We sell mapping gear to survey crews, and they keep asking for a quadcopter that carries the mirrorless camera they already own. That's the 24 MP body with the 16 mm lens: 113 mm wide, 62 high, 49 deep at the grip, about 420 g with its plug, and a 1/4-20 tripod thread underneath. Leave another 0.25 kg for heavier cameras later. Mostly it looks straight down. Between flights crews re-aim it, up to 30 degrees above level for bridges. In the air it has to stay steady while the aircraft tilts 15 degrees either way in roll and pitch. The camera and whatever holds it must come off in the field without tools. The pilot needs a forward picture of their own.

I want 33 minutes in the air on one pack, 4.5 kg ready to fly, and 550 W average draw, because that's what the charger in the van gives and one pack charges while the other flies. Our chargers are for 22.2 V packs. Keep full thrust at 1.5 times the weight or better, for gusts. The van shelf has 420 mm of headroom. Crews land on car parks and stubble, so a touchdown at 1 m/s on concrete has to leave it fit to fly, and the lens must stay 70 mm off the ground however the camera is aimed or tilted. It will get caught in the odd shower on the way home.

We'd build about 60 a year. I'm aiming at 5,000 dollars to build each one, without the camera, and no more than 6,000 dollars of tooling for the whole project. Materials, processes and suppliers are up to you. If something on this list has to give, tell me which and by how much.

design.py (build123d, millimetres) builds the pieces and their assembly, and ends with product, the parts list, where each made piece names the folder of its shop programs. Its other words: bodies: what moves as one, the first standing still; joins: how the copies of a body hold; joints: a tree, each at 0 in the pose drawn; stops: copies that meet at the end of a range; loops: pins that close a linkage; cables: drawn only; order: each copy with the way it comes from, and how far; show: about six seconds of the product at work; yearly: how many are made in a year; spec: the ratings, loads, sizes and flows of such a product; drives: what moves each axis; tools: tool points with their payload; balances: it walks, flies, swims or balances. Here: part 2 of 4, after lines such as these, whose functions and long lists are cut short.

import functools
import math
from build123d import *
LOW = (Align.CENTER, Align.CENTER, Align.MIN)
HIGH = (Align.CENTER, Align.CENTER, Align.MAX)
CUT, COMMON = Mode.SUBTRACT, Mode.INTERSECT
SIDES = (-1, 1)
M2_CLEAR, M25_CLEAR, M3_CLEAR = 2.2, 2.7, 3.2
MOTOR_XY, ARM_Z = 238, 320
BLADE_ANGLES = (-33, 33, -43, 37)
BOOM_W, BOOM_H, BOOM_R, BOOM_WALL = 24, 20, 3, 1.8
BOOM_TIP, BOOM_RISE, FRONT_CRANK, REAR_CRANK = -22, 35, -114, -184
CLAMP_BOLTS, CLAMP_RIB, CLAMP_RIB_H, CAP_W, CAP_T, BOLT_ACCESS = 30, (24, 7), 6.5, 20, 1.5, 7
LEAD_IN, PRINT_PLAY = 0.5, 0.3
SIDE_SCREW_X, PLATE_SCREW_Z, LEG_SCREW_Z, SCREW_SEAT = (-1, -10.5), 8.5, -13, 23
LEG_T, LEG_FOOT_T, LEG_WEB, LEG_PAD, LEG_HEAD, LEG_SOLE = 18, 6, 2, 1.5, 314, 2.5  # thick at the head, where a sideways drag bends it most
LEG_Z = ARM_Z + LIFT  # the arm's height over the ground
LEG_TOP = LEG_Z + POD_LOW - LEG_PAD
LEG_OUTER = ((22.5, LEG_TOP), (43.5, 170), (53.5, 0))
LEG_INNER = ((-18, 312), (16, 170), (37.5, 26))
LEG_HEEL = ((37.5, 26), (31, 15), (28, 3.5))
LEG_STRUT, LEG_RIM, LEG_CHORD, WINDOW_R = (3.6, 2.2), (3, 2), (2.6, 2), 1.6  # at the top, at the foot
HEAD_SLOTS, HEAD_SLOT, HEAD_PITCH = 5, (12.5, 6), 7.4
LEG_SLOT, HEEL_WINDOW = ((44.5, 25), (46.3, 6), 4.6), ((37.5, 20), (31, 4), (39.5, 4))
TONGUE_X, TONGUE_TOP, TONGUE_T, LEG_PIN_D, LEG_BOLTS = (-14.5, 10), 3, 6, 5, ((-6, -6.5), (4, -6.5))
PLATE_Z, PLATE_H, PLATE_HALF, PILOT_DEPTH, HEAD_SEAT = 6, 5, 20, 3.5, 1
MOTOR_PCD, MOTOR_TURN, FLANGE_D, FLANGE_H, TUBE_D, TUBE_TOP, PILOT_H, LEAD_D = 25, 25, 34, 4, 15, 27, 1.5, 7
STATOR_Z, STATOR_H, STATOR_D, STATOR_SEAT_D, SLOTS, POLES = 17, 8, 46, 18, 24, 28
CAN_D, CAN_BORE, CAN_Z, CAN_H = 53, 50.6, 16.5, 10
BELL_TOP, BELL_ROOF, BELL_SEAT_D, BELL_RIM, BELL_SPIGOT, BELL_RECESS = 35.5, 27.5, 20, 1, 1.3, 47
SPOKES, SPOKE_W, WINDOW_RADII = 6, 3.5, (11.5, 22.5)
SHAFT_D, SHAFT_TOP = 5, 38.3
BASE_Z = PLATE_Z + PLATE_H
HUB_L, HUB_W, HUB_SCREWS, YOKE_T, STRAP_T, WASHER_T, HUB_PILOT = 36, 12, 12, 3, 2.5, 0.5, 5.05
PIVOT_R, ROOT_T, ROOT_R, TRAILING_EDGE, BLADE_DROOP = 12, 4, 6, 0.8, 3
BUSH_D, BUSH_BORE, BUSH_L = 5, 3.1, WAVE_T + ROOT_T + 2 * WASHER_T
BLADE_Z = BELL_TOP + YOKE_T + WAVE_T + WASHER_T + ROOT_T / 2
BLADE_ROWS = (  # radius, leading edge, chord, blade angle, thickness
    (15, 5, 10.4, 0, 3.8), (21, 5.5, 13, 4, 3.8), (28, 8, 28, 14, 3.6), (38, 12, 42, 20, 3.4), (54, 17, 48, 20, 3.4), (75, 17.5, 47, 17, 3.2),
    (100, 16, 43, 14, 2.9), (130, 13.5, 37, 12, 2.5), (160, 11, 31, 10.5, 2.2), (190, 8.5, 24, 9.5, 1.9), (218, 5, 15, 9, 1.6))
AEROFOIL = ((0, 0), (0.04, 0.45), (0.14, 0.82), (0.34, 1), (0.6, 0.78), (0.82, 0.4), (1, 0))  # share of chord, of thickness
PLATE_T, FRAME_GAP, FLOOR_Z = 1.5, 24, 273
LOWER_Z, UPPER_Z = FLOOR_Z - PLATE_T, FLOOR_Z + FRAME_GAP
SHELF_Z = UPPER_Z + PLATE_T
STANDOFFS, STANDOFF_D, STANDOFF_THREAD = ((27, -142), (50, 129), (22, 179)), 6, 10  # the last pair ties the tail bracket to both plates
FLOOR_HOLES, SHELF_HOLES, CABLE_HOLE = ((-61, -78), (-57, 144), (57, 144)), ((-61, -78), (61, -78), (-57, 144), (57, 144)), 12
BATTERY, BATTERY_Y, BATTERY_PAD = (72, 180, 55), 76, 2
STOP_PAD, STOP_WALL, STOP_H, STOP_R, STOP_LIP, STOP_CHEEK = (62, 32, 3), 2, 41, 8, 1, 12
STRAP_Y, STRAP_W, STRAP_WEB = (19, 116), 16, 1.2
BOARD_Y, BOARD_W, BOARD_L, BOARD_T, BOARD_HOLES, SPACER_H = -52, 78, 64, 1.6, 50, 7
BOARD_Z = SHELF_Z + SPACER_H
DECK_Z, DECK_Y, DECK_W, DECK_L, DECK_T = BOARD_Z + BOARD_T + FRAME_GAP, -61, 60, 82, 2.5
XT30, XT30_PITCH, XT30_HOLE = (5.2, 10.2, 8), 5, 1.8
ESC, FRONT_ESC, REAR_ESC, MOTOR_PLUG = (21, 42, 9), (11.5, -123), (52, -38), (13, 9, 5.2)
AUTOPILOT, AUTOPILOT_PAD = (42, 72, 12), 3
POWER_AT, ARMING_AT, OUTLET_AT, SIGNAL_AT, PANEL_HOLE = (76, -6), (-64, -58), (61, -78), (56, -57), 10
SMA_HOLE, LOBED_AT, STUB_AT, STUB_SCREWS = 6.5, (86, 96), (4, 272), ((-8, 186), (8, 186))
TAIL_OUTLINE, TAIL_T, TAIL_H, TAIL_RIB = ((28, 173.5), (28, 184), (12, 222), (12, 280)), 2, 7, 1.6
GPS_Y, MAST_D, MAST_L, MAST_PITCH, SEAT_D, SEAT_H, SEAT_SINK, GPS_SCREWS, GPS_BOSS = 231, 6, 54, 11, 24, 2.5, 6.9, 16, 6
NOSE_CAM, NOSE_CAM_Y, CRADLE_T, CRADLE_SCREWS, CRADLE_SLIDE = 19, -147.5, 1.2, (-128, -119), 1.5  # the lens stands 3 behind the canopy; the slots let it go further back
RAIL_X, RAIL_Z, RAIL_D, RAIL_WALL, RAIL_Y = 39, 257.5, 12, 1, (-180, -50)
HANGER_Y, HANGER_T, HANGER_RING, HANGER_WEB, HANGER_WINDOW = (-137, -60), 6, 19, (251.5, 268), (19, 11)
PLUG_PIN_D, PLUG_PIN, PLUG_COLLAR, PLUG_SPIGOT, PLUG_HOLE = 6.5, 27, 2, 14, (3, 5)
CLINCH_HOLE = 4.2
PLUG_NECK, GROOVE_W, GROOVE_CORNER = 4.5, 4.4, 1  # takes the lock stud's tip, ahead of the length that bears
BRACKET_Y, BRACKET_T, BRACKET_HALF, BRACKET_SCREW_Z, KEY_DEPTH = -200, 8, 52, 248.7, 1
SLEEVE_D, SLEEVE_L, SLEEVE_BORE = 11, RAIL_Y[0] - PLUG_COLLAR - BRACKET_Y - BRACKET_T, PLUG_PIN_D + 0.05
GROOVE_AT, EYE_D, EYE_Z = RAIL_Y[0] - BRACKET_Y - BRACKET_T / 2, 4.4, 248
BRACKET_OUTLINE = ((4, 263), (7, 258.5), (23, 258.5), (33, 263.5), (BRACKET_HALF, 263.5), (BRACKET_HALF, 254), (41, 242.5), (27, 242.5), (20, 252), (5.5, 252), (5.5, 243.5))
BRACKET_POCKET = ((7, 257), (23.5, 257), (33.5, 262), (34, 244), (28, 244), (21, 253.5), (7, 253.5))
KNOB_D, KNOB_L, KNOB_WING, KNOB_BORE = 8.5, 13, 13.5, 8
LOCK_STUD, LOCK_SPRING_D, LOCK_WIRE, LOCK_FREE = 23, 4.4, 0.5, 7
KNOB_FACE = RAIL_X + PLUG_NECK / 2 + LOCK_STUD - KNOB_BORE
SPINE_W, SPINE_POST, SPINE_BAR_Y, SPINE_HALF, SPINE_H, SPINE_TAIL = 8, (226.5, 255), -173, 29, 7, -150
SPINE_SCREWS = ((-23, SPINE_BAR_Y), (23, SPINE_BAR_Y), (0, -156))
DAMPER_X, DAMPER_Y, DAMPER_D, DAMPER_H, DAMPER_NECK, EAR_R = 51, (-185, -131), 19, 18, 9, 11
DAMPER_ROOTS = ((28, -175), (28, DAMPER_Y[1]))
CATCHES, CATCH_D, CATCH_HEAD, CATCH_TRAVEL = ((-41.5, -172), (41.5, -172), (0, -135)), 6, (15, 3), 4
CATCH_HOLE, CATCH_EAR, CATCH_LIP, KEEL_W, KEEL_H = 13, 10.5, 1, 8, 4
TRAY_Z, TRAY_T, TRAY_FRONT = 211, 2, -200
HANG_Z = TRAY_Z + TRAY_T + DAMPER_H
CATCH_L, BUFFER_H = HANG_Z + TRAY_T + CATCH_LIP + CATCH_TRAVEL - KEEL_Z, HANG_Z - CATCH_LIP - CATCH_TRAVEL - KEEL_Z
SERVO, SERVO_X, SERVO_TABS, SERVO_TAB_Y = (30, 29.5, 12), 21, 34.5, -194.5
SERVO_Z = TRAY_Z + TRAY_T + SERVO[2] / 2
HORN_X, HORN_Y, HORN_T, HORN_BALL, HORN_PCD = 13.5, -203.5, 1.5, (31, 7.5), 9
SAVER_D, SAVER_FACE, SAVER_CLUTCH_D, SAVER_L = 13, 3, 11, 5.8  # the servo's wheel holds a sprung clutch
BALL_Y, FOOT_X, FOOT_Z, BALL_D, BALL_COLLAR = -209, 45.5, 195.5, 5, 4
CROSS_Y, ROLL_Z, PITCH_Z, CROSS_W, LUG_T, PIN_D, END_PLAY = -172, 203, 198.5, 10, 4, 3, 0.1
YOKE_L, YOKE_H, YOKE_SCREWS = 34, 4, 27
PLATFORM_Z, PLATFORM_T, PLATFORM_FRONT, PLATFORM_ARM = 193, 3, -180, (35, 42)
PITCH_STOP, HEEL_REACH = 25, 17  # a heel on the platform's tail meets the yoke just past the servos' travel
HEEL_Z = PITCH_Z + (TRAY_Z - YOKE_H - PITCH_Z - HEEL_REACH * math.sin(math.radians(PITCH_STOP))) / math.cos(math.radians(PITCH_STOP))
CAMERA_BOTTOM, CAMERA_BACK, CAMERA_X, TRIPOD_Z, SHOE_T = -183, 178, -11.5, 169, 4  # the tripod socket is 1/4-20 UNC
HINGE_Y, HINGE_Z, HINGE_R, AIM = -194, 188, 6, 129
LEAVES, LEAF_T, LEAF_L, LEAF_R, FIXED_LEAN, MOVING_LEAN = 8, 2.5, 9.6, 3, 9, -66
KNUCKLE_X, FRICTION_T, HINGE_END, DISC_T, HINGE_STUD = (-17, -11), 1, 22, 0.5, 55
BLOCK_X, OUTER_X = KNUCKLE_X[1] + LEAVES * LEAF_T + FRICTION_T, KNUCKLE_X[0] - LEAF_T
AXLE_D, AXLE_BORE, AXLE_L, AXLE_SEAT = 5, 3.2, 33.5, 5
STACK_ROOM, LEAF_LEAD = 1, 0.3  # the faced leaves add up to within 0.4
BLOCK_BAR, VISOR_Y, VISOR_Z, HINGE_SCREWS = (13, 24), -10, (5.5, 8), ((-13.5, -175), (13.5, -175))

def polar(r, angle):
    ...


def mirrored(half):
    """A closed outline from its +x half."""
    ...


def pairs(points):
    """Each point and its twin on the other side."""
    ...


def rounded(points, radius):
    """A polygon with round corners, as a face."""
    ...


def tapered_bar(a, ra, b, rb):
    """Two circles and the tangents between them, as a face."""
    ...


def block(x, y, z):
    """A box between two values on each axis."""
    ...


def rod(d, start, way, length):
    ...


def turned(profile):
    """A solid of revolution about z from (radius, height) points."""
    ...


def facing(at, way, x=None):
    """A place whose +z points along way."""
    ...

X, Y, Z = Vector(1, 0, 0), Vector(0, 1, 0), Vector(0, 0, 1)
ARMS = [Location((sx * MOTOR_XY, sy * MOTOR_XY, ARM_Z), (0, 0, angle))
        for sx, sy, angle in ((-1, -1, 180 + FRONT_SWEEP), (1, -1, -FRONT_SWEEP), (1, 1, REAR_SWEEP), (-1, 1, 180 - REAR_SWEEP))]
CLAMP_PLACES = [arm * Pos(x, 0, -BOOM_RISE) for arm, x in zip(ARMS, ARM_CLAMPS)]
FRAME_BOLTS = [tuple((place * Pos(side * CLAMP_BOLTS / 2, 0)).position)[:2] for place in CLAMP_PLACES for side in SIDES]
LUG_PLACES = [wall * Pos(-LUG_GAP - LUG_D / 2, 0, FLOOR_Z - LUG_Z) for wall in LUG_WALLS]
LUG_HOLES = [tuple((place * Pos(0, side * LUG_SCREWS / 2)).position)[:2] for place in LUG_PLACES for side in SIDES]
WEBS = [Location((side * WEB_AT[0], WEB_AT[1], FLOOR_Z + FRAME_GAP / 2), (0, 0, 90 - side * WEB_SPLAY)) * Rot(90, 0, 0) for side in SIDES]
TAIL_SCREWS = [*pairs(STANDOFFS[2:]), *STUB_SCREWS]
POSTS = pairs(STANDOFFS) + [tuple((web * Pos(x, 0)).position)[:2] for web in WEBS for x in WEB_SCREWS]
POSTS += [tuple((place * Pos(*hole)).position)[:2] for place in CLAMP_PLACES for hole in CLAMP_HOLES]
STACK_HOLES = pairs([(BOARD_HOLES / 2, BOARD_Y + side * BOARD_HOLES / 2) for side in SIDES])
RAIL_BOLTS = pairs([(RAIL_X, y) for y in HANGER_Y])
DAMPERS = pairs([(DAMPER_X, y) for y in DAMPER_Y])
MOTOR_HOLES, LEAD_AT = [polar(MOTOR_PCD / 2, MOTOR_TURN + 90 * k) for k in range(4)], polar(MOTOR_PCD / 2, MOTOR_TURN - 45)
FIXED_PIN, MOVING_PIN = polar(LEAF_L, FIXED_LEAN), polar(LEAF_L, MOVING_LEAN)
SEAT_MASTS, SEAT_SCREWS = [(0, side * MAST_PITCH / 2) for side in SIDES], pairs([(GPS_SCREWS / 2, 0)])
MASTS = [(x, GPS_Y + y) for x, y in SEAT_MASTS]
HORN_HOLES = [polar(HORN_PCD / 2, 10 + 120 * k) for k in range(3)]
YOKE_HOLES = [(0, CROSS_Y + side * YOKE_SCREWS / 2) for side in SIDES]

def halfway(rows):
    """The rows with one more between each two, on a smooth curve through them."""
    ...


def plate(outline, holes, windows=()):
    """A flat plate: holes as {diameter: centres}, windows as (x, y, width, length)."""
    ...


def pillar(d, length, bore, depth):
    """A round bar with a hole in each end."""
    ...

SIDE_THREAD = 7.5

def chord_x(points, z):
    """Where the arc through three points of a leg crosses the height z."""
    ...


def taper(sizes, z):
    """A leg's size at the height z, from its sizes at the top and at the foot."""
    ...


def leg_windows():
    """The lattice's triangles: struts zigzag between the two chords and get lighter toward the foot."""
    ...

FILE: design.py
def make_leg():
    """Drawn flat: x outward from the motor's axis, y up from the floor. A thin lattice stands between a ribbed head, a tapering outer chord and a sole."""
    tongue_top = LEG_Z + TONGUE_TOP
    windows = [*leg_windows(), rounded(HEEL_WINDOW, WINDOW_R), tapered_bar(LEG_SLOT[0], LEG_SLOT[2] / 2, LEG_SLOT[1], LEG_SLOT[2] / 2)]
    with BuildPart() as part:
        with BuildSketch():
            with BuildLine():
                ThreePointArc(*LEG_OUTER)
                ThreePointArc(*LEG_INNER)
                ThreePointArc(*LEG_HEEL)
                Polyline(LEG_HEEL[2], (27, 2.5), (27.5, 0), LEG_OUTER[2])
                Polyline(LEG_INNER[0], (-20, LEG_HEAD + 1), (-19.5, LEG_TOP), (TONGUE_X[0], LEG_TOP), (TONGUE_X[0], tongue_top - 8), (TONGUE_X[0] + 4, tongue_top),
                         (TONGUE_X[1], tongue_top), (TONGUE_X[1], LEG_TOP), LEG_OUTER[0])
            make_face()
            add(windows, mode=CUT)
            with Locations(*[(x, LEG_Z + LEG_SCREW_Z) for x in SIDE_SCREW_X]):
                Circle((LEG_PIN_D + 0.05) / 2, mode=CUT)
            with Locations(*[(x, LEG_Z + z) for x, z in LEG_BOLTS]):
                Circle(1.5, mode=CUT)
        extrude(amount=LEG_T / 2, both=True)
        with BuildSketch(Plane.YZ):
            for side in SIDES:
                Polygon(*[(0, side * LEG_FOOT_T / 2), (LEG_HEAD, side * LEG_T / 2), (0, side * LEG_T / 2)][::side], align=None)
        extrude(amount=60, both=True, mode=CUT)
        add([block(TONGUE_X, (LEG_TOP, tongue_top), (side * TONGUE_T / 2, side * LEG_T)) for side in SIDES], mode=CUT)
        for z in (LEG_WEB / 2, -LEG_T / 2):
            with BuildSketch(Plane.XY.offset(z)) as relief:
                with BuildLine():
                    edge = [(chord_x(LEG_OUTER, y) - taper(LEG_CHORD, y), y) for y in (LEG_HEAD, 150, LEG_SOLE)]
                    ThreePointArc(*edge)
                    Polyline(edge[2], (-30, LEG_SOLE), (-30, LEG_HEAD), edge[0])
                make_face()
                fillet(relief.vertices(), 2.2)
                with Locations((0, LEG_HEAD + 1.4 + HEAD_SLOT[0] / 2)), GridLocations(HEAD_PITCH, 0, HEAD_SLOTS, 1):
                    RectangleRounded(HEAD_SLOT[1], HEAD_SLOT[0], 2.2)
            extrude(amount=(LEG_T - LEG_WEB) / 2, mode=CUT)
    return part.part


def make_leg_pad():
    with BuildPart() as part:
        with BuildSketch():
            with Locations((-1.5, 0)):
                RectangleRounded(46, LEG_T + 2, 4)
            with Locations((sum(TONGUE_X) / 2, 0)):
                Rectangle(TONGUE_X[1] - TONGUE_X[0] + 0.2, TONGUE_T + 0.2, mode=CUT)
        extrude(amount=LEG_PAD)
    return part.part


def make_leg_pin():
    return pillar(LEG_PIN_D, 2 * PLATE_HALF, 2.5, SIDE_THREAD)


# Motors, drawn at their height in the arm, and propellers

BASE_LOW, TUBE_R, SHAFT_R, BELL_Z = BASE_Z - PILOT_H, TUBE_D / 2, SHAFT_D / 2, CAN_Z + CAN_H
BASE_PROFILE = ((4.5, BASE_LOW), (TUBE_R - 0.3, BASE_LOW), (TUBE_R, BASE_LOW + 0.3), (TUBE_R, BASE_Z), (FLANGE_D / 2, BASE_Z), (FLANGE_D / 2, BASE_Z + FLANGE_H), (STATOR_SEAT_D / 2, BASE_Z + FLANGE_H),
                (STATOR_SEAT_D / 2, STATOR_Z), (TUBE_R, STATOR_Z), (TUBE_R, TUBE_TOP), (SHAFT_R + 0.025, TUBE_TOP), (SHAFT_R + 0.025, BASE_Z), (4.5, BASE_Z))
BELL_PROFILE = ((SHAFT_R, BELL_ROOF), (BELL_RECESS / 2, BELL_ROOF), (BELL_RECESS / 2, BELL_Z - BELL_SPIGOT), (CAN_BORE / 2, BELL_Z - BELL_SPIGOT), (CAN_BORE / 2, BELL_Z),
                (CAN_D / 2, BELL_Z), (CAN_D / 2, BELL_Z + BELL_RIM), (BELL_SEAT_D / 2, BELL_TOP), (SHAFT_R, BELL_TOP))
SHAFT_PROFILE = ((0, BASE_Z - 1), (4, BASE_Z - 1), (4, BASE_Z - 0.05), (SHAFT_R, BASE_Z - 0.05), (SHAFT_R, TUBE_TOP + 0.05), (3.4, TUBE_TOP + 0.05), (3.4, BELL_ROOF), (SHAFT_R, BELL_ROOF),
                 (SHAFT_R, SHAFT_TOP - 0.4), (SHAFT_R - 0.4, SHAFT_TOP), (0, SHAFT_TOP))


def make_motor_base():
    """The motor is sold whole and balanced; its ball bearings lie inside this tube"""
    with BuildPart() as part:
        add(turned(BASE_PROFILE))
        with Locations((0, 0, BASE_Z)):
            with Locations(LEAD_AT):
                Cylinder(LEAD_D / 2 - 0.25, FLANGE_H, align=LOW, mode=CUT)
            with Locations(*MOTOR_HOLES):
                Cylinder(1.5, FLANGE_H, align=LOW, mode=CUT)
    return part.part


def make_motor_bell():
    with BuildPart() as part:
        add(turned(BELL_PROFILE))
        with BuildSketch() as windows:
            Circle(WINDOW_RADII[1])
            Circle(WINDOW_RADII[0], mode=CUT)
            with PolarLocations(0, SPOKES, start_angle=30):
                Rectangle(CAN_D, SPOKE_W, align=(Align.MIN, Align.CENTER), mode=CUT)
            fillet(windows.vertices(), 2.2)
        extrude(amount=BELL_TOP, mode=CUT)
        with GridLocations(0, HUB_SCREWS, 1, 2):
            Cylinder(1.5, BELL_TOP, align=LOW, mode=CUT)
    return part.part


def make_motor_shaft():
    with BuildPart() as part:
        add(turned(SHAFT_PROFILE))
    return part.part


def make_hub_yoke():
    with BuildPart() as part:
        with BuildSketch() as outline:
            SlotOverall(HUB_L, HUB_W)
            Circle(BELL_SEAT_D / 2)
            fillet(outline.vertices().filter_by(lambda v: 1 < abs(v.X) < BELL_SEAT_D / 2 - 1), 4)
            Circle(HUB_PILOT / 2, mode=CUT)
            with GridLocations(0, HUB_SCREWS, 1, 2):
                Circle(M3_CLEAR / 2, mode=CUT)
        extrude(amount=YOKE_T)
        with Locations(Rot(180, 0, 0)), GridLocations(2 * PIVOT_R, 0, 2, 1):
            CounterSinkHole(M3_CLEAR / 2, 3.36, counter_sink_angle=90)
    return part.part


def make_hub_strap():
    """Its waist lets the hub screws and their key pass."""
    with BuildPart() as part:
        with BuildSketch():
            SlotOverall(HUB_L, HUB_W - 2)
            with GridLocations(0, HUB_SCREWS, 1, 2):
                Circle(3.2, mode=CUT)
            with GridLocations(2 * PIVOT_R, 0, 2, 1):
                Circle(M3_CLEAR / 2, mode=CUT)
        extrude(amount=STRAP_T)
    return part.part


def make_blade_bush():
    """The blade swings on this. The nut draws the strap hard onto it, so that only the wave washer presses on the blade."""
    return pillar(BUSH_D, BUSH_L, BUSH_BORE, BUSH_L / 2)


def blade_section(hand, r, lead, chord, angle, thick):
    """Upper and lower points of the aerofoil at one radius, from the leading to the trailing edge. The origin is the pivot."""
    c, s = polar(1, angle)
    camber = 0.035 * chord * min(angle / 12, 1)
    upper, lower = [], []
    for t, share in AEROFOIL:
        half = (TRAILING_EDGE + (thick - TRAILING_EDGE) * share) / 2
        z = (0.17 - t) * chord * s + 4 * camber * t * (1 - t) - BLADE_DROOP * (r - BLADE_ROWS[0][0]) / BLADE_ROWS[-1][0]
        upper.append(Vector(r - PIVOT_R, hand * (lead - t * chord * c), z + half))
        lower.append(Vector(r - PIVOT_R, hand * (lead - t * chord * c), z - half))
    return upper, lower


def blade(hand):
    steps, sections = [t for t, _ in AEROFOIL], []
    for row in halfway(BLADE_ROWS):
        upper, lower = blade_section(hand, *row)
        sections.append(Wire([Edge.make_spline(upper, parameters=steps), Edge.make_line(upper[-1], lower[-1]), Edge.make_spline(lower, parameters=steps), Edge.make_line(lower[0], upper[0])]))
    with BuildPart() as part:
        add(Solid.make_loft(sections))
        Cylinder(ROOT_R, ROOT_T)
        Cylinder((BUSH_D + 0.05) / 2, ROOT_T, mode=CUT)
    return part.part


def make_anticlockwise_blade():
    return blade(1)


def make_clockwise_blade():
    return blade(-1)


# Rails and mount. Upright pieces are drawn flat: their y is the height in the aircraft less LIFT, their +z faces the nose.

HANGER_FOOT = RAIL_Z - HANGER_RING / 2 + 0.5
HANGER_PINS = [(x, sum(HANGER_WEB) / 2 + side * 4.5) for x in (-12, 12) for side in SIDES]


def make_rail_hanger():
    middle = sum(HANGER_WEB) / 2
    with BuildPart() as part:
        with BuildSketch():
            with Locations((0, middle)):
                Rectangle(2 * RAIL_X, HANGER_WEB[1] - HANGER_WEB[0])
                RectangleRounded(*HANGER_WINDOW, 1.6, mode=CUT)
            with Locations(*pairs([(RAIL_X, RAIL_Z)])):
                Circle(HANGER_RING / 2)
                Rectangle(8, LOWER_Z - RAIL_Z, align=(Align.CENTER, Align.MIN))
                Circle(RAIL_D / 2 + 0.05, mode=CUT)
            with Locations((0, HANGER_FOOT)):
                Rectangle(120, 5, align=(Align.CENTER, Align.MAX), mode=CUT)
            with Locations(*HANGER_PINS):
                Circle(1, mode=CUT)
        extrude(amount=HANGER_T / 2, both=True)
        with BuildSketch(Plane.XY.offset(HANGER_T / 2)):
            with Locations(*pairs([(22, middle)])), GridLocations(0, 7, 1, 2):
                RectangleRounded(13, 5.6, 2)
        extrude(amount=1.5 - HANGER_T, mode=CUT)
        add([rod(M3_CLEAR, (side * RAIL_X, LOWER_Z, 0), -Y, 30) for side in SIDES], mode=CUT)
    return part.part


def make_rail():
    with BuildPart() as part:
        with BuildSketch(Plane.XZ.offset(-RAIL_Y[0])):
            Circle(RAIL_D / 2)
            Circle(RAIL_D / 2 - RAIL_WALL, mode=CUT)
        extrude(amount=RAIL_Y[0] - RAIL_Y[1])
        with Locations(*[(0, y) for y in HANGER_Y]):
            Cylinder(M3_CLEAR / 2, RAIL_D, mode=CUT)
    return part.part


PLUG_R = RAIL_D / 2 - RAIL_WALL - 0.05
PLUG_PROFILE = ((0, -PLUG_SPIGOT), (PLUG_R - 0.5, -PLUG_SPIGOT), (PLUG_R, 0.5 - PLUG_SPIGOT), (PLUG_R, 0), (RAIL_D / 2, 0), (RAIL_D / 2, PLUG_COLLAR),
                (PLUG_PIN_D / 2 + 0.3, PLUG_COLLAR), (PLUG_PIN_D / 2, PLUG_COLLAR + 0.3), (PLUG_PIN_D / 2, PLUG_COLLAR + PLUG_PIN - 0.8), (PLUG_PIN_D / 2 - 0.8, PLUG_COLLAR + PLUG_PIN), (0, PLUG_COLLAR + PLUG_PIN))


def make_rail_plug():
    with BuildPart() as part:
        add(turned(PLUG_PROFILE))
        with BuildSketch(Plane.XZ), Locations((PLUG_NECK / 2, GROOVE_AT)):
            RectangleRounded(PLUG_NECK, GROOVE_W, GROOVE_CORNER, align=(Align.MIN, Align.CENTER))
        revolve(mode=CUT)
        add(rod(PLUG_HOLE[0], (0, 0, PLUG_COLLAR + PLUG_PIN), -Z, PLUG_HOLE[1]), mode=CUT)
    return part.part


def make_mount_bracket():
    """Each rail's pin bears in a closed sleeve behind the face."""
    with BuildPart() as part:
        with BuildSketch():
            add(rounded(mirrored(BRACKET_OUTLINE), 1.6))
            with Locations(*pairs([(RAIL_X, EYE_Z)])):
                Circle(EYE_D / 2, mode=CUT)
            with Locations((0, BRACKET_SCREW_Z)):
                Circle(M3_CLEAR / 2, mode=CUT)
        extrude(amount=-BRACKET_T)
        with Locations(*[facing((side * RAIL_X, RAIL_Z, -BRACKET_T - SLEEVE_L), -Z) for side in SIDES]):
            Cylinder(SLEEVE_D / 2, SLEEVE_L, align=HIGH)
            CounterSinkHole(SLEEVE_BORE / 2, SLEEVE_BORE / 2 + LEAD_IN, counter_sink_angle=90)
        with BuildSketch():
            add([rounded([(side * x, z) for x, z in BRACKET_POCKET], 1.1) for side in SIDES])
            with Locations(*pairs([(47, 258.5)])):
                RectangleRounded(6, 6, 1.1)
            with Locations((0, BRACKET_SCREW_Z)):
                Circle(3.5)
        extrude(amount=-1.2, mode=CUT)
        add(block((-SPINE_W / 2 - 0.05, SPINE_W / 2 + 0.05), (240, 270), (-BRACKET_T, KEY_DEPTH - BRACKET_T)), mode=CUT)
        add([rod(3, (side * RAIL_X, RAIL_Z, -BRACKET_T / 2), X * side, 20) for side in SIDES], mode=CUT)
    return part.part


def make_wing_knob():
    """Its inner face lies on z = 0."""
    with BuildPart() as part:
        Cylinder(KNOB_D / 2, KNOB_L, align=LOW)
        with BuildSketch(Plane.XY.offset(2)):
            add(tapered_bar((0, 0), KNOB_D / 2, (KNOB_WING - 1.5, 0), 1.5))
        extrude(amount=KNOB_L - 4)
        Cylinder(1.5, KNOB_BORE + 2.5, align=LOW, mode=CUT)
    return part.part


SPINE_FRONT, SPINE_Z = BRACKET_Y + BRACKET_T - KEY_DEPTH, HANG_Z + TRAY_T


def make_mount_spine():
    half = SPINE_W / 2
    with BuildPart() as part:
        with BuildSketch(Plane.XY.offset(SPINE_Z)):
            add(rounded(mirrored([(half, SPINE_FRONT + 2), (half, SPINE_BAR_Y - 5), (SPINE_HALF, SPINE_BAR_Y - 5), (SPINE_HALF, SPINE_BAR_Y + 5), (half, SPINE_BAR_Y + 5), (half, SPINE_TAIL)]), 3.2))
            with Locations(*SPINE_SCREWS):
                Circle(1.5, mode=CUT)
        extrude(amount=SPINE_H)
        add(block((-half, half), (SPINE_FRONT, SPINE_FRONT + 9), SPINE_POST))
        add(rod(3, (0, SPINE_FRONT, BRACKET_SCREW_Z), Y, 9), mode=CUT)
    return part.part


def damper_plate(body):
    """An outline with an ear and a hole for each damper."""
    with BuildSketch() as sketch:
        add(body)
        add([tapered_bar(root, 6, ear, 6) for root, ear in zip(pairs(DAMPER_ROOTS), DAMPERS)])
        with Locations(*DAMPERS):
            Circle(EAR_R)
            Circle(DAMPER_NECK / 2, mode=CUT)
    return sketch.sketch


def make_hanging_plate():
    with BuildSketch() as body:
        add(rounded(mirrored([(32, SPINE_FRONT + 9.5), (32, DAMPER_Y[1] + 6)]), 2))
        with Locations(*CATCHES):
            Circle(CATCH_EAR)
    with BuildPart() as part:
        extrude(plate(damper_plate(body.sketch), {M3_CLEAR: SPINE_SCREWS, CATCH_HOLE: CATCHES}, pairs([(17.5, -148, 15, 26)])), TRAY_T)
    return part.part


CATCH_PROFILE = ((M3_CLEAR / 2, 0), (CATCH_D / 2 - 0.3, 0), (CATCH_D / 2, 0.3), (CATCH_D / 2, CATCH_L), (CATCH_HEAD[0] / 2, CATCH_L), (CATCH_HEAD[0] / 2, CATCH_L + 1),
                 (CATCH_D / 2 + 0.5, CATCH_L + CATCH_HEAD[1]), (M3_CLEAR / 2, CATCH_L + CATCH_HEAD[1]))


def make_catch_pin():
    """Stands on the tray, free in a grommet of the hanging plate. Its head takes over from the dampers before they are stretched to their rating."""
    with BuildPart() as part:
        add(turned(CATCH_PROFILE))
    return part.part


TAB_HOLES = pairs([(SERVO_X + side * SERVO_TABS / 2,) for side in SIDES])
POST_T = 6


def make_servo_tray():
    """A keel runs from the servos' middle post over the yoke to the rear catch pin's seat."""
    body = rounded(mirrored([(42, TRAY_FRONT), (42, DAMPER_Y[0] - 10), (DAMPER_X + 3, DAMPER_Y[0] - 8), (46, -167), (30, -160), (30, DAMPER_Y[1] + 6)]), 2)
    inner, outer = SERVO_X - SERVO[0] / 2 - 0.1, SERVO_X + SERVO[0] / 2 + 0.1
    with BuildPart() as part:
        extrude(plate(damper_plate(body), {}, pairs([(16, -146, 18, 26), (21, -191, 22, 10)])), TRAY_T)
        with BuildSketch(Plane.XY.offset(TRAY_T)):
            add(tapered_bar((0, SERVO_TAB_Y + KEEL_W / 2 + 1), KEEL_W / 2, CATCHES[2], KEEL_W / 2))
            with Locations(*CATCHES[:2]):
                Circle(KEEL_W / 2)
            with Locations(CATCHES[2]):
                Circle(CATCH_HOLE / 2)
        extrude(amount=KEEL_H)
        for span in ((-inner, inner), (outer, 41.5), (-outer, -41.5)):
            add(block(span, (SERVO_TAB_Y, SERVO_TAB_Y + POST_T - 0.5), (TRAY_T, TRAY_T + 10)))
        add([rod(2, (x, SERVO_TAB_Y, SERVO_Z - TRAY_Z), Y, POST_T) for x, in TAB_HOLES], mode=CUT)
        for d, holes in ((3, CATCHES), (M3_CLEAR, YOKE_HOLES)):
            add([rod(d, (x, y, 0), Z, TRAY_T + KEEL_H) for x, y in holes], mode=CUT)
    return part.part


def make_servo_horn():
    with BuildPart() as part:
        extrude(plate(tapered_bar((0, 0), 7.5, HORN_BALL, 3.5), {M2_CLEAR: [*HORN_HOLES, HORN_BALL]}), HORN_T)
    return part.part


FORK = CROSS_W / 2 + END_PLAY


def make_joint_yoke():
    """Its origin is on the roll axis."""
    top = TRAY_Z - ROLL_Z
    with BuildPart() as part:
        with BuildSketch(Plane.XY.offset(top)):
            RectangleRounded(8, YOKE_L, 2)
            with GridLocations(0, YOKE_SCREWS, 1, 2):
                Circle(1.5, mode=CUT)
        extrude(amount=-YOKE_H)
        add([block((-4, 4), (side * FORK, side * (FORK + LUG_T)), (-3, top)) for side in SIDES])
        add(rod(PIN_D - 0.02, (0, -YOKE_L / 2, 0), Y, YOKE_L), mode=CUT)
    return part.part


def make_joint_cross():
    drop = PITCH_Z - ROLL_Z
    with BuildPart() as part:
        with BuildSketch(Plane.XZ):
            add(rounded(mirrored([(CROSS_W / 2, drop - 2.8), (CROSS_W / 2, 0), (2, 2.9)]), 1))
        extrude(amount=CROSS_W / 2, both=True)
        add([rod(PIN_D + 0.05, (0, -CROSS_W, 0), Y, 2 * CROSS_W), rod(PIN_D + 0.05, (-CROSS_W, 0, drop), X, 2 * CROSS_W)], mode=CUT)
    return part.part


FOOT_FACE = BALL_Y + BALL_COLLAR


def make_platform():
    """Its arms go round the sweep of the aiming knob's wing. Two ribs carry the heel that stops it nose down."""
    inner, outer = PLATFORM_ARM
    with BuildPart() as part:
        with BuildSketch(Plane.XY.offset(PLATFORM_Z)):
            add(rounded(mirrored([(inner, PLATFORM_FRONT), (inner, FOOT_FACE), (FOOT_X + 3.5, FOOT_FACE), (FOOT_X + 3.5, FOOT_FACE + 7), (outer, FOOT_FACE + 7), (outer, CROSS_Y - 1),
                                  (18, CROSS_Y + 4), (10, CROSS_Y + HEEL_REACH)]), 1.6))
        extrude(amount=PLATFORM_T)
        with BuildSketch(Plane.XY.offset(PLATFORM_Z)), Locations((0, CROSS_Y + HEEL_REACH)):
            RectangleRounded(2 * (FORK + LUG_T), HEEL_REACH, 1.6, align=(Align.CENTER, Align.MAX))
        extrude(amount=HEEL_Z - PLATFORM_Z)
        with BuildSketch(Plane.XY.offset(PLATFORM_Z)), Locations((0, CROSS_Y)):
            RectangleRounded(2 * FORK, 23, 2.1)
        extrude(amount=HEEL_Z - PLATFORM_Z, mode=CUT)
        with Locations(*[(x, y, PLATFORM_Z + PLATFORM_T) for x, y in HINGE_SCREWS]):
            CounterSinkHole(M3_CLEAR / 2, 3.36, counter_sink_angle=90)
        for side in SIDES:
            add(block((side * FORK, side * (FORK + LUG_T)), (CROSS_Y - 3.2, CROSS_Y + 3.2), (PLATFORM_Z, PITCH_Z + 3)))
            with BuildSketch(Plane.XY.offset(PLATFORM_Z)):
                with Locations((side * FOOT_X, FOOT_FACE + 3.5)):
                    RectangleRounded(7, 7, 1.6)
            extrude(amount=FOOT_Z + 2.5 - PLATFORM_Z)
            add(rod(2, (side * FOOT_X, FOOT_FACE, FOOT_Z), Y, 7), mode=CUT)
        add(rod(PIN_D - 0.02, (-12, CROSS_Y, PITCH_Z), X, 24), mode=CUT)
    return part.part


BLOCK_Z, EAR_X = (FIXED_PIN[1] - LEAF_R, PLATFORM_Z - HINGE_Z), (KNUCKLE_X[0] + STACK_ROOM, KNUCKLE_X[1] - STACK_ROOM)


def make_hinge_block():
    """Its origin is on the aiming axis. The ear holds the far end of the leaves' pin and stops the camera straight down; the visor stops it fully raised."""
    (low, top), rear = BLOCK_Z, BLOCK_BAR[1]
    with BuildPart() as part:
        with BuildSketch(Plane.YZ.offset(EAR_X[0])) as bar:
            with Locations((rear, low)):
                Rectangle(rear - FIXED_PIN[0] + LEAF_R, top - low, align=(Align.MAX, Align.MIN))
            fillet(bar.vertices().group_by(Axis.X)[0], LEAF_R)
        extrude(amount=BLOCK_X - EAR_X[0])
        add(block((EAR_X[1], BLOCK_X), (0, BLOCK_BAR[0]), (-10, 10)), mode=CUT)
        with BuildSketch(Plane.YZ.offset(BLOCK_X)):
            Circle(HINGE_R)
            Polygon((0, low), (rear, low), (rear, top), (HINGE_R, top), (HINGE_R / 2, VISOR_Z[1]), (VISOR_Y, VISOR_Z[1]), (VISOR_Y, VISOR_Z[0]), (-HINGE_R, VISOR_Z[0]), (-HINGE_R, 0), align=None)
        extrude(amount=HINGE_END - BLOCK_X)
        add([rod(3, (0, 0, 0), X, HINGE_END), rod(AXLE_D + 0.05, (BLOCK_X, 0, 0), X, AXLE_SEAT), rod(PIN_D - 0.02, (EAR_X[0], *FIXED_PIN), X, HINGE_END - EAR_X[0])], mode=CUT)
        add([rod(3, (x, y - HINGE_Y, low), Z, top - low) for x, y in HINGE_SCREWS], mode=CUT)
    return part.part


LEAF_HOLES = ((AXLE_D + 0.1, 0), (PIN_D + 0.05, LEAF_L))  # diameter, x

def make_hinge_leaf():
    """Faced on both sides, with a lead-in at each end of both holes."""
    with BuildPart() as part:
        extrude(plate(tapered_bar((0, 0), HINGE_R, (LEAF_L, 0), LEAF_R), {d: [(x, 0)] for d, x in LEAF_HOLES}), LEAF_T)
        chamfer([edge for face in part.faces().filter_by(Axis.Z) for wire in face.inner_wires() for edge in wire.edges()], LEAF_LEAD)
    return part.part


def make_hinge_axle():
    """The camera turns on this tube, and stays on it with the knob slack"""
    with BuildPart() as part:
        Cylinder(AXLE_D / 2, AXLE_L, align=LOW)
        chamfer(part.edges().filter_by(GeomType.CIRCLE), LEAF_LEAD)
        Cylinder(AXLE_BORE / 2, AXLE_L, align=LOW, mode=CUT)
    return part.part


SHOE_X, SHOE_LOW, PIN_LUG_X, HEEL = (KNUCKLE_X[0], 20), TRIPOD_Z - 8.5, (BLOCK_X + 1, BLOCK_X + 6), (6, 3)


def make_camera_bracket():
    """Its origin is on the aiming axis. The knuckle's heel bears on the camera's back and keeps it from turning."""
    face, back = CAMERA_BOTTOM - HINGE_Y, CAMERA_BACK - HINGE_Z
    with BuildPart() as part:
        add(block(SHOE_X, (face, face - SHOE_T), (SHOE_LOW - HINGE_Z, back)))
        with BuildSketch(Plane.YZ.offset(KNUCKLE_X[0])):
            add(tapered_bar((0, 0), HINGE_R, MOVING_PIN, LEAF_R))
            Polygon((0, BLOCK_Z[0]), (MOVING_PIN[0] - 1, MOVING_PIN[1] - LEAF_R + 0.2), (face - SHOE_T, back - 3.5), (face, back), (face + HEEL[0], back), (face + HEEL[0], back + HEEL[1]),
                    (face, BLOCK_Z[0]), align=None)
            Circle(LEAF_HOLES[0][0] / 2, mode=CUT)
        extrude(amount=KNUCKLE_X[1] - KNUCKLE_X[0])
        with BuildSketch(Plane.YZ.offset(PIN_LUG_X[0])):
            add(tapered_bar(MOVING_PIN, LEAF_R, Vector(MOVING_PIN) + Vector(polar(6.3, AIM - 180)), LEAF_R))
        extrude(amount=PIN_LUG_X[1] - PIN_LUG_X[0])
        add([rod(PIN_D - 0.02, (SHOE_X[0], *MOVING_PIN), X, PIN_LUG_X[1] - SHOE_X[0]), rod(6.6, (CAMERA_X, face, TRIPOD_Z - HINGE_Z), -Y, SHOE_T)], mode=CUT)
        with Locations(facing((KNUCKLE_X[0], 0, 0), -X)):
            CounterSinkHole(LEAF_HOLES[0][0] / 2, LEAF_HOLES[0][0] / 2 + LEAF_LEAD, KNUCKLE_X[1] - KNUCKLE_X[0], counter_sink_angle=90)
    return part.part


def make_lock_spring():
    """Presses on the knob, so that its stud can't shake out of the plug's groove."""
    return ring(LOCK_SPRING_D - 2 * LOCK_WIRE, LOCK_SPRING_D, KNOB_FACE - BRACKET_HALF)


# Bought units

def make_stator():
    with BuildPart() as part:
        with BuildSketch(Plane.XY.offset(STATOR_Z)):
            Circle(14)
            with PolarLocations(13, SLOTS):
                Rectangle(STATOR_D / 2 - 13.1, 2, align=(Align.MIN, Align.CENTER))
            Circle(TUBE_R, mode=CUT)
        extrude(amount=STATOR_H)
        with BuildSketch(Plane.XY.offset(STATOR_Z - 1.5)):
            with PolarLocations(0, SLOTS):
                Polygon((13.5, -1.5), (21.5, -2.4), (21.5, 2.4), (13.5, 1.5), align=None)
        extrude(amount=STATOR_H + 3)
    return part.part


def make_magnet_ring():
    with BuildPart() as part:
        with BuildSketch(Plane.XY.offset(CAN_Z)):
            Circle(CAN_D / 2)
            Circle(CAN_BORE / 2, mode=CUT)
        extrude(amount=CAN_H)
        with BuildSketch(Plane.XY.offset(STATOR_Z)):
            with PolarLocations(STATOR_D / 2 + 0.4, POLES):
                Rectangle(2.2, 4.2, align=(Align.MIN, Align.CENTER))
        extrude(amount=STATOR_H)
    return part.part


def ring(bore, d, h):
    with BuildPart() as part:
        Cylinder(d / 2, h, align=LOW)
        Cylinder(bore / 2, h, align=LOW, mode=CUT)
    return part.part


def case(size, radius=2, ribs=0):
    """A small unit's case, standing on z = 0, with cooling ribs if it has them."""
    w, length, h = size
    with BuildPart() as part:
        with BuildSketch():
            RectangleRounded(w, length, radius)
        extrude(amount=h)
        if ribs:
            with Locations((0, 0, h)), GridLocations((w - 4) / ribs, 0, ribs, 1):
                Box(1.6, length - 10, 2, align=HIGH, mode=CUT)
        else:
            chamfer(part.faces().sort_by(Axis.Z)[-1].edges(), min(radius / 2, h / 4))
    return part.part


def make_battery():
    with BuildPart() as part:
        Box(*BATTERY, align=LOW)
        fillet(part.edges(), 4)
    return part.part


def make_battery_strap():
    height = PLATE_T + BATTERY_PAD + BATTERY[2]
    with BuildPart() as part:
        with BuildSketch(Plane.XZ):
            for web, mode in ((STRAP_WEB, Mode.ADD), (0, CUT)):
                with Locations((0, height / 2)):
                    RectangleRounded(BATTERY[0] + 2 * web, height + 2 * web, 1 + web, mode=mode)
        extrude(amount=STRAP_W / 2, both=True)
    return part.part


def foam_pad(width, length, thick):
    with BuildPart() as part:
        with BuildSketch():
            RectangleRounded(width, length, 4)
        extrude(amount=thick)
    return part.part


def make_battery_pad():
    return foam_pad(BATTERY[0] - 6, BATTERY[1] - 10, BATTERY_PAD)


def make_stop_pad():
    return foam_pad(*STOP_PAD)


def make_autopilot_pad():
    return foam_pad(AUTOPILOT[0] - 2, AUTOPILOT[1] - 6, AUTOPILOT_PAD)


def make_autopilot():
    with BuildPart() as part:
        add(case(AUTOPILOT, 5))
        with Locations((0, 0, AUTOPILOT[2])), GridLocations(26, 12, 2, 4):
            Box(5, 9, 3, align=HIGH, mode=CUT)
    return part.part


def keyed(width, height):
    """A plug's section, with two corners cut off so that it goes in one way only."""
    x, y, key = width / 2, height / 2, min(width, height) / 4
    return Face(Wire.make_polygon([(-x, -y), (x, -y), (x, y - key), (x - key, y), (key - x, y), (-x, y - key)]))


PLUG_DEPTH = 4.5


def make_speed_controller():
    with BuildPart() as part:
        add(case(ESC, ribs=5))
        with BuildSketch(Plane.XZ.offset(-ESC[1] / 2)), Locations((0, ESC[2] / 2)):
            add(keyed(MOTOR_PLUG[0] + 0.1, MOTOR_PLUG[2] + 0.1))
        extrude(amount=PLUG_DEPTH, mode=CUT)
    return part.part


def make_motor_plug():
    """On the boom's harness, which is drawn in from the pod with its plugs on."""
    with BuildPart() as part:
        with BuildSketch(Plane.XZ.offset(PLUG_DEPTH - ESC[1] / 2)), Locations((0, ESC[2] / 2)):
            add(keyed(MOTOR_PLUG[0], MOTOR_PLUG[2]))
        extrude(amount=-PLUG_DEPTH - MOTOR_PLUG[1])
    return part.part


def make_supply_socket():
    """An upright XT30; z = 0 is the board's top."""
    width, length, height = XT30
    with BuildPart() as part:
        extrude(keyed(width, length), height)
        extrude(Pos(0, 0, height) * keyed(width - 1.2, length - 1.2), -PLUG_DEPTH, mode=CUT)
        with GridLocations(0, XT30_PITCH, 1, 2):
            Cylinder(XT30_HOLE / 2 - 0.05, BOARD_T + 1, align=HIGH)
    return part.part


def make_supply_plug():
    width, length, height = XT30
    with BuildPart() as part:
        extrude(Pos(0, 0, height) * keyed(width, length), height)
        extrude(Pos(0, 0, height) * keyed(width - 1.3, length - 1.3), -PLUG_DEPTH)
    return part.part


def make_power_module():
    with BuildPart() as part:
        add(case((24, 34, 14)))
        add(block((-10.6, 10.6), (9, 17), (1.9, 12.1)), mode=CUT)
    return part.part


def make_battery_plug():
    with BuildPart() as part:
        add(block((-10.5, 10.5), (9, 36), (2, 12)))
        fillet(part.edges().filter_by(Axis.Y), 2)
    return part.part


def make_nose_camera():
    """A 19 mm case with an M12 x 0.5 lens."""
    with BuildPart() as part:
        Box(NOSE_CAM, 12, NOSE_CAM)
        add(rod(12, (0, 0, 0), -Y, 11))
        add(rod(14, (0, -10, 0), -Y, 6))
        add([rod(2, (side * NOSE_CAM / 2, 0, 0), X * -side, 5) for side in SIDES], mode=CUT)
    return part.part


def make_satellite_antenna():
    with BuildPart() as part:
        with BuildSketch(Plane.XZ):
            with BuildLine():
                Polyline((0, 0), (28, 0), (32, 2.5), (32, 7))
                Spline((32, 7), (28, 9.5), (0, 12), tangents=((-0.3, 1), (-1, 0)))
                Line((0, 12), (0, 0))
            make_face()
        revolve()
        Cylinder(SEAT_D / 2, GPS_BOSS, align=HIGH)
        add([rod(3, (x, y, -GPS_BOSS), Z, GPS_BOSS + 1) for x, y in SEAT_SCREWS], mode=CUT)
    return part.part


SMA_L = 10.5


def make_sma_socket():
    """An SMA bulkhead socket, 1/4-36; its flange bears on the plate at z = 0, the antenna goes on below."""
    with BuildPart() as part:
        add(rod(6.35, (0, 0, 0), -Z, SMA_L))
        with BuildSketch():
            RegularPolygon(4, 6, major_radius=False)
        extrude(amount=4)
    return part.part


def make_sma_nut():
    with BuildPart() as part:
        with BuildSketch():
            RegularPolygon(4, 6, major_radius=False)
            Circle(6.35 / 2, mode=CUT)
        extrude(amount=-2)
    return part.part


def make_stub_antenna():
    with BuildPart() as part:
        add(turned(((3.175, 0), (5, 0), (5, -26), (4.5, -30), (4.5, -80.5), (3, -82.5), (0, -82.5), (0, -7.5), (3.175, -7.5))))
    return part.part


STALK, LOBES, LOBE_R = 140, 4, 43


def make_antenna_stalk():
    with BuildPart() as part:
        add(turned(((3.175, 0), (4.5, 0), (4.5, -10), (3, -12), (3, -44), (4.5, -45), (4.5, -58), (3.5, -62), (3, -110), (4.8, -112), (4.8, -124), (3.2, -126),
                    (3.2, -STALK + 5), (0, -STALK + 5), (0, -7.5), (3.175, -7.5))))
    return part.part


def make_antenna_lobes():
    """Four skewed wire lobes on a potted hub."""
    corners = [Vector(0, 0, 2), Vector(*polar(LOBE_R - 6, -32), 10), Vector(LOBE_R, 0, 0), Vector(*polar(LOBE_R - 6, 32), -10), Vector(0, 0, -2)]
    with BuildPart() as lobe:
        for a, b in zip(corners, corners[1:]):
            add(rod(0.8, a + (b - a).normalized() * (1.5 if a is corners[0] else -0.2), b - a, (b - a).length + (-1.3 if a is corners[0] or b is corners[-1] else 0.4)))
    with BuildPart() as part:
        Cylinder(3, 10)
        with PolarLocations(0, LOBES):
            add(lobe.part)
    return part.part


def make_arming_button():
    with BuildPart() as part:
        add(turned(((0, -5), (3.5, -5), (3.5, -2), (6.5, -2), (6.5, 0), (PANEL_HOLE / 2, 0), (PANEL_HOLE / 2, 10), (0, 10))))
    return part.part


def make_panel_nut():
    """M10 x 0.75, for the button and the sockets."""
    return nut(PANEL_HOLE, 12, 2)


def make_lead_bush():
    """Lines the leads' way out of the motor's base."""
    return ring(LEAD_D - 1.6, LEAD_D - 0.5, FLANGE_H + 1.5)


def make_pod_socket():
    """An MR30 on the boom's harness; the pair parts at z = 0."""
    width, length, height = MOTOR_PLUG
    with BuildPart() as part:
        extrude(keyed(width, height), -length)
        extrude(keyed(width - 1.2, height - 1.2), -PLUG_DEPTH, mode=CUT)
    return part.part


def make_pod_plug():
    width, length, height = MOTOR_PLUG
    with BuildPart() as part:
        extrude(keyed(width, height), length)
        extrude(keyed(width - 1.3, height - 1.3), -PLUG_DEPTH)
    return part.part


def make_mount_socket():
    with BuildPart() as part:
        add(turned(((3.5, -12), (6, -12), (6, 0), (PANEL_HOLE / 2, 0), (PANEL_HOLE / 2, 8), (0, 8), (0, -4), (3.5, -4))))
    return part.part


def make_mount_plug():
    with BuildPart() as part:
        add(turned(((0, -25), (3.5, -25), (5.5, -22), (5.5, -12), (3.45, -12), (3.45, -4), (0, -4))))
    return part.part


def grommet(bore, hole, wall, lip):
    """Its middle lies on z = 0."""
    half, rim = wall / 2, hole / 2 + 1.5
    with BuildPart() as part:
        add(turned(((bore / 2, -half - lip), (rim, -half - lip), (rim, -half), (hole / 2, -half), (hole / 2, half), (rim, half), (rim, half + lip), (bore / 2, half + lip))))
    return part.part


def make_thumb_screw():
    with BuildPart() as part:
        add(turned(((0, -12), (1.5, -12), (1.5, 0), (3, 0), (3, 3), (5.5, 3), (5.5, 6), (0, 6))))
    return part.part


def make_damper():
    """A hollow ball between two necks; z = 0 is the top of the lower plate."""
    neck, h = DAMPER_NECK / 2, DAMPER_H
    with BuildPart() as part:
        with BuildSketch(Plane.XZ):
            with BuildLine():
                Polyline((6.5, 0), (neck, 0), (neck, -TRAY_T), (7, -TRAY_T), (6, -TRAY_T - 2), (2.5, -TRAY_T - 2), (2.5, 1.5))
                ThreePointArc((2.5, 1.5), (DAMPER_D / 2 - 2, h / 2), (2.5, h - 1.5))
                Polyline((2.5, h - 1.5), (2.5, h + TRAY_T + 2), (6, h + TRAY_T + 2), (7, h + TRAY_T), (neck, h + TRAY_T), (neck, h), (6.5, h))
                ThreePointArc((6.5, h), (DAMPER_D / 2, h / 2), (6.5, 0))
            make_face()
        revolve()
    return part.part


def make_servo_case():
    """Its origin is on the output's axis at the wheel's face; the output points along +z."""
    middle, face, tab = SERVO_X - HORN_X, -SAVER_L - 0.2, HORN_Y - SERVO_TAB_Y
    with BuildPart() as part:
        with Locations((middle, 0, face)):
            Box(SERVO[0], SERVO[2], SERVO[1], align=HIGH)
        fillet(part.edges().filter_by(Axis.Z), 1)
        with BuildSketch(Plane.XY.offset(tab)):
            with Locations((middle, 0)):
                RectangleRounded(SERVO_TABS + 5, SERVO[2] - 2, 1)
                with GridLocations(SERVO_TABS, 0, 2, 1):
                    Circle(M2_CLEAR / 2, mode=CUT)
        extrude(amount=1.5)
        add(rod(5.05, (0, 0, face), -Z, 6), mode=CUT)
    return part.part


def make_servo_output():
    """The shaft with its saver wheel, whose halves a ring spring holds together; its inside is left out"""
    with BuildPart() as part:
        Cylinder(SAVER_D / 2, SAVER_FACE, align=HIGH)
        Cylinder(SAVER_CLUTCH_D / 2, SAVER_L, align=HIGH)
        Cylinder(2.5, SAVER_L + 6.2, align=HIGH)
        with Locations(*HORN_HOLES):
            Cylinder(1, SAVER_FACE, align=HIGH, mode=CUT)
    return part.part


ROD_TOP = Vector(HORN_X + HORN_BALL[0], BALL_Y, SERVO_Z + HORN_BALL[1])
ROD_FOOT = Vector(FOOT_X, BALL_Y, FOOT_Z)
ROD_L = (ROD_TOP - ROD_FOOT).length


def make_push_rod():
    """Along x, with a ball eye at each end."""
    with BuildPart() as part:
        with Locations((0, 0), (ROD_L, 0)):
            Cylinder(3.6, 2.2)
        add([rod(3, (3.2, 0, 0), X, 7), rod(3, (ROD_L - 3.2, 0, 0), -X, 7), rod(2, (5, 0, 0), X, ROD_L - 10)])
        with Locations((0, 0), (ROD_L, 0)):
            Sphere(BALL_D / 2 + 0.03, mode=CUT)
    return part.part


def make_link_ball():
    with BuildPart() as part:
        Sphere(BALL_D / 2)
        add(rod(3, (0, 0, -BALL_COLLAR), Z, BALL_COLLAR + 2.2))
        add(block((-3, 3), (-3, 3), (2.2, 3)), mode=CUT)
        Cylinder(1.05, 10, mode=CUT)
    return part.part


def make_mount_controller():
    with BuildPart() as part:
        add(case((16, 10, 12), 1))
    return part.part


def make_controller_sockets():
    """Two metal shells on the controller's face, for setting it up."""
    with BuildPart() as part:
        add([block((-4.5, 4.5), (-5, -6.5), (7, 11)), block((-6.5, 6.5), (-5, -6.5), (3, 5.5)), block((-2, 2), (-5, -5.3), (5.5, 7))])
        add(block((-3.8, 3.8), (-5.5, -6.5), (8, 10)), mode=CUT)
    return part.part


BODY_X, BODY_H, BODY_T, GRIP_X, GRIP_H, GRIP_T = (-49, 58), 62, 26, (30, 64), 52, 49
LENS_Y, LENS_MOUNT, LENS_L, SEAM = CAMERA_BOTTOM + BODY_H / 2, 9, 26, 0.6
JACK_Y, JACK_Z = LENS_Y - 4, CAMERA_BACK - 15
BAYONET = ((0, 4), (23, 4), (23, 2.5), (21.5, 2.5), (21.5, 0), (0, 0))  # E-mount, 46 throat
CAP_CLIP = ((0, 3), (24.5, 3), (24.5, 1.5), (23.8, 1.5), (23.8, 0), (0, 0))  # in the 49 filter ring


def make_camera_body():
    """It lies on its face, screen up, with its base toward the nose."""
    front, top = CAMERA_BACK - BODY_T, CAMERA_BOTTOM + BODY_H
    with BuildPart() as grip:
        add(block(GRIP_X, (CAMERA_BOTTOM, CAMERA_BOTTOM + GRIP_H), (CAMERA_BACK - GRIP_T, CAMERA_BACK)))
        fillet(grip.edges().filter_by(Axis.Y).group_by(Axis.Z)[0].sort_by(Axis.X)[-1], 15)
        fillet(grip.edges().filter_by(Axis.Y).group_by(Axis.Z)[0].sort_by(Axis.X)[0], 7)
        fillet(grip.edges().filter_by(Axis.Y).group_by(Axis.Z)[-1].sort_by(Axis.X)[-1], 6)
        fillet(grip.faces().filter_by(Axis.Y).edges(), 2)
    with BuildPart() as part:
        add(block(BODY_X, (CAMERA_BOTTOM, top), (front, CAMERA_BACK)))
        fillet(part.edges().filter_by(Axis.Y), 4)
        add(grip.part)
        add(rod(57, (CAMERA_X, LENS_Y, front), -Z, LENS_MOUNT))
        with Locations((CAMERA_X, LENS_Y, front - LENS_MOUNT)):
            add(turned(BAYONET), mode=CUT)
        # Strap lugs, mode dial, and the gaps on each side of the tilting screen
        for x, z, way in ((GRIP_X[1], CAMERA_BACK - 20, 1), (BODY_X[0], CAMERA_BACK - 22, -1)):
            add([rod(4, (x - 2 * way, top - 16, z), X * way, 6), rod(8, (x + 2.5 * way, top - 16, z), X * way, 1.5)])
        add(rod(16, (40, top, CAMERA_BACK - 12), Y, 3))
        add([block(x, (CAMERA_BOTTOM, top), (CAMERA_BACK - 3.5, CAMERA_BACK)) for x in ((BODY_X[0], BODY_X[0] + 5), (GRIP_X[0] - 1.5, GRIP_X[0]))], mode=CUT)
        # Battery door with its latch
        with BuildSketch(Plane.XZ.offset(-CAMERA_BOTTOM)), Locations((sum(GRIP_X) / 2, CAMERA_BACK - 22)):
            RectangleRounded(27, 37, 5)
            RectangleRounded(27 - 2 * SEAM, 37 - 2 * SEAM, 5 - SEAM, mode=CUT)
            RectangleRounded(13, 7, 1)
            RectangleRounded(7, 7 - 2 * SEAM, 1, mode=CUT)
        extrude(amount=-SEAM, mode=CUT)
        add([rod(6.35, (CAMERA_X, CAMERA_BOTTOM, TRIPOD_Z), Y, 6.5), block((BODY_X[0], BODY_X[0] + 5), (JACK_Y - 4, JACK_Y + 4), (JACK_Z - 2, JACK_Z + 2))], mode=CUT)
    return part.part


def make_camera_plug():
    """An angled plug that takes the video and control leads into the camera's side."""
    side = BODY_X[0]
    with BuildPart() as part:
        add(block((side - 10, side - 4), (JACK_Y - 6, JACK_Y + 6), (JACK_Z - 6, JACK_Z + 14)))
        fillet(part.edges(), 1.5)
        add(block((side - 4, side + 5), (JACK_Y - 3.95, JACK_Y + 3.95), (JACK_Z - 1.95, JACK_Z + 1.95)))
    return part.part


def make_camera_lens():
    """A plain barrel, a knurled focus ring and a bright front rim."""
    with BuildPart() as part:
        add(turned(((0, 0), (29, 0), (29.5, -1), (29.5, -14), (29, -14.5), (29.5, -15), (29.5, -22), (29, -22.5), (29.5, -23), (29.5, 2 - LENS_L), (28, -LENS_L), (0, -LENS_L))))
        with BuildSketch(Plane.XY.offset(-15)), PolarLocations(29.6, 60):
            Rectangle(0.8, 0.8, rotation=45)
        extrude(amount=-7, mode=CUT)
        add(turned(BAYONET))
        with Locations((0, 0, -LENS_L)):
            add(turned(CAP_CLIP), mode=CUT)
    return part.part


def make_lens_cap():
    with BuildPart() as part:
        add([turned(((0, 0), (24.5, 0), (24.5, -6), (23, -8), (0, -8))), turned(CAP_CLIP)])
        with Locations((0, 0, -8)), GridLocations(30, 0, 2, 1):
            Box(8, 20, 3, align=LOW, mode=CUT)
    return part.part


def make_lead_tie():
    """Holds the camera's two leads together."""
    with BuildPart() as part:
        with BuildSketch():
            SlotOverall(9, 5, rotation=90)
            with Locations((4, 0)):
                RectangleRounded(4.5, 4.5, 0.8)
            SlotOverall(7, 3, rotation=90, mode=CUT)
        extrude(amount=1.25, both=True)
    return part.part


def make_tripod_screw():
    with BuildPart() as part:
        add(turned(((0, -8.5), (3.175, -8.5), (3.175, 0), (5, 0), (5, 1.5), (3.5, 3), (0, 3))))
        with BuildSketch(Plane.XY.offset(1)):
            RegularPolygon(2, 6, major_radius=False)
        extrude(amount=2, mode=CUT)
    return part.part


# Standard parts

@functools.cache
def screw(standard, d, length):
    heads = {"ISO4762": {2: (3.8, 2), 2.5: (4.5, 2.5), 3: (5.5, 3)}, "ISO7380": {3: (5.7, 1.65)}, "ISO7045": {2: (4, 1.6)}, "TAPPING": {1.7: (3.2, 1.4), 2.2: (4.2, 1.8), 2.9: (5.5, 2.3)}}
    r = d / 2
    if standard == "ISO10642":
        head, top = [(r, -0.62 * d), (1.12 * d, 0)], 0
    elif standard in heads:
        across, top = heads[standard][d]
        head = [(r, 0), (across / 2, 0), *([(across / 2, top - 0.25), (across / 2 - 0.25, top)] if standard == "ISO4762" else [(across / 2, top * 0.3), (across * 0.4, top * 0.75), (across / 4, top)])]
    else:
        head, top = [(r, 0)], 0
    tip = [(0.2, -length), (r, 0.8 * d - length)] if standard == "TAPPING" else [(r - 0.12 * d, -length), (r, 0.12 * d - length)]
    with BuildPart() as part:
        add(turned([(0, -length), *tip, *head, (0, top)]))
        if standard != "ROD":
            with BuildSketch(Plane.XY.offset(top)):
                RegularPolygon(d * (0.4 if standard == "ISO4762" else 0.27), 6, major_radius=False)
            extrude(amount=-0.4 * d, mode=CUT)
    return part.part


@functools.cache
def nut(d, flats, height, collar=0.0):
    with BuildPart() as part:
        with BuildSketch():
            RegularPolygon(flats / 2, 6, major_radius=False)
        extrude(amount=height)
        Cylinder(flats / 2 - 0.15, height + collar, align=LOW)
        Cylinder(d / 2, height + collar, align=LOW, mode=CUT)
    return part.part


def make_clinch_nut():
    with BuildPart() as part:
        add(turned(((1.5, -0.9), (CLINCH_HOLE / 2, -0.9), (CLINCH_HOLE / 2, 0), (3.15, 0), (3.15, 1.5), (1.5, 1.5))))
    return part.part


def dowel(length):
    with BuildPart() as part:
        Cylinder(PIN_D / 2, length, align=LOW)
        chamfer(part.edges().filter_by(GeomType.CIRCLE), 0.3)
    return part.part


# Places of the copies

def on(places, *within):
    return [place * local for place in places for local in within]


def level(points, z, way=Z):
    return [facing((x, y, z), way) for x, y in points]


ROTORS = [Location(arm.position, (0, 0, angle)) for arm, angle in zip(ARMS, BLADE_ANGLES)]
PIVOTS = on(ROTORS, *[Rot(0, 0, turn) * Pos(PIVOT_R, 0, 0) for turn in (0, 180)])
STRAP_Z = BLADE_Z + ROOT_T / 2 + WASHER_T
NOSEWARD = Rot(90, 0, 0)
HORNS = [facing((side * HORN_X, HORN_Y, SERVO_Z), -Y, X * side) for side in SIDES]
HORN_PLATES = [HORNS[0] * Pos(0, 0, HORN_T) * Rot(180, 0, 0), HORNS[1]]
BALLS = [facing((side * at.X, at.Y, at.Z), -Y) for side in SIDES for at in (ROD_TOP, ROD_FOOT)]
KNOBS = [*[facing((side * KNOB_FACE, BRACKET_Y + BRACKET_T / 2, RAIL_Z), X * side, (0, *polar(1, 20))) for side in SIDES], facing((OUTER_X - DISC_T, HINGE_Y, HINGE_Z), -X, Z)]
SOCKETS = [*[Pos(x, y, LOWER_Z) for x, y in pairs([LOBED_AT])], facing((*STUB_AT, LOWER_Z), -Z)]
HINGE = Pos(0, HINGE_Y, HINGE_Z)
PLATE_SCREWS = {"floor": level([hole for hole in POSTS + LUG_HOLES if hole not in TAIL_SCREWS], LOWER_Z, -Z), "shelf": level(POSTS, SHELF_Z), "deck": level(STACK_HOLES, DECK_Z + DECK_T),
                "cradle": level([(0, y) for y in CRADLE_SCREWS], FLOOR_Z + CRADLE_T)}
PLACES = {
    "Lower plate": [Pos(0, 0, LOWER_Z)],
    "Upper plate": [Pos(0, 0, UPPER_Z)],
    "Boom clamp": CLAMP_PLACES,
    "Boom cap": on(CLAMP_PLACES, Pos(0, 0, BOOM_H / 2)),
    "Frame bolt": level(FRAME_BOLTS, ARM_Z - BOOM_RISE + BOOM_H / 2 + CAP_T),
    "Standoff": level(pairs(STANDOFFS), FLOOR_Z) + level(STACK_HOLES, BOARD_Z + BOARD_T),
    "Frame web": WEBS,
    "Plate screw": [place for places in PLATE_SCREWS.values() for place in places],
    "Tail screw": level([*TAIL_SCREWS, *MASTS], LOWER_Z - TAIL_T, -Z),
    "Bracket nut": level([(0, y) for y in CRADLE_SCREWS], LOWER_Z, -Z) + level(STUB_SCREWS, FLOOR_Z),
    "Rail nut": level(RAIL_BOLTS, FLOOR_Z),
    "Plate grommet": level(FLOOR_HOLES, LOWER_Z + PLATE_T / 2) + level(SHELF_HOLES, UPPER_Z + PLATE_T / 2),
    "Canopy lug": LUG_PLACES,
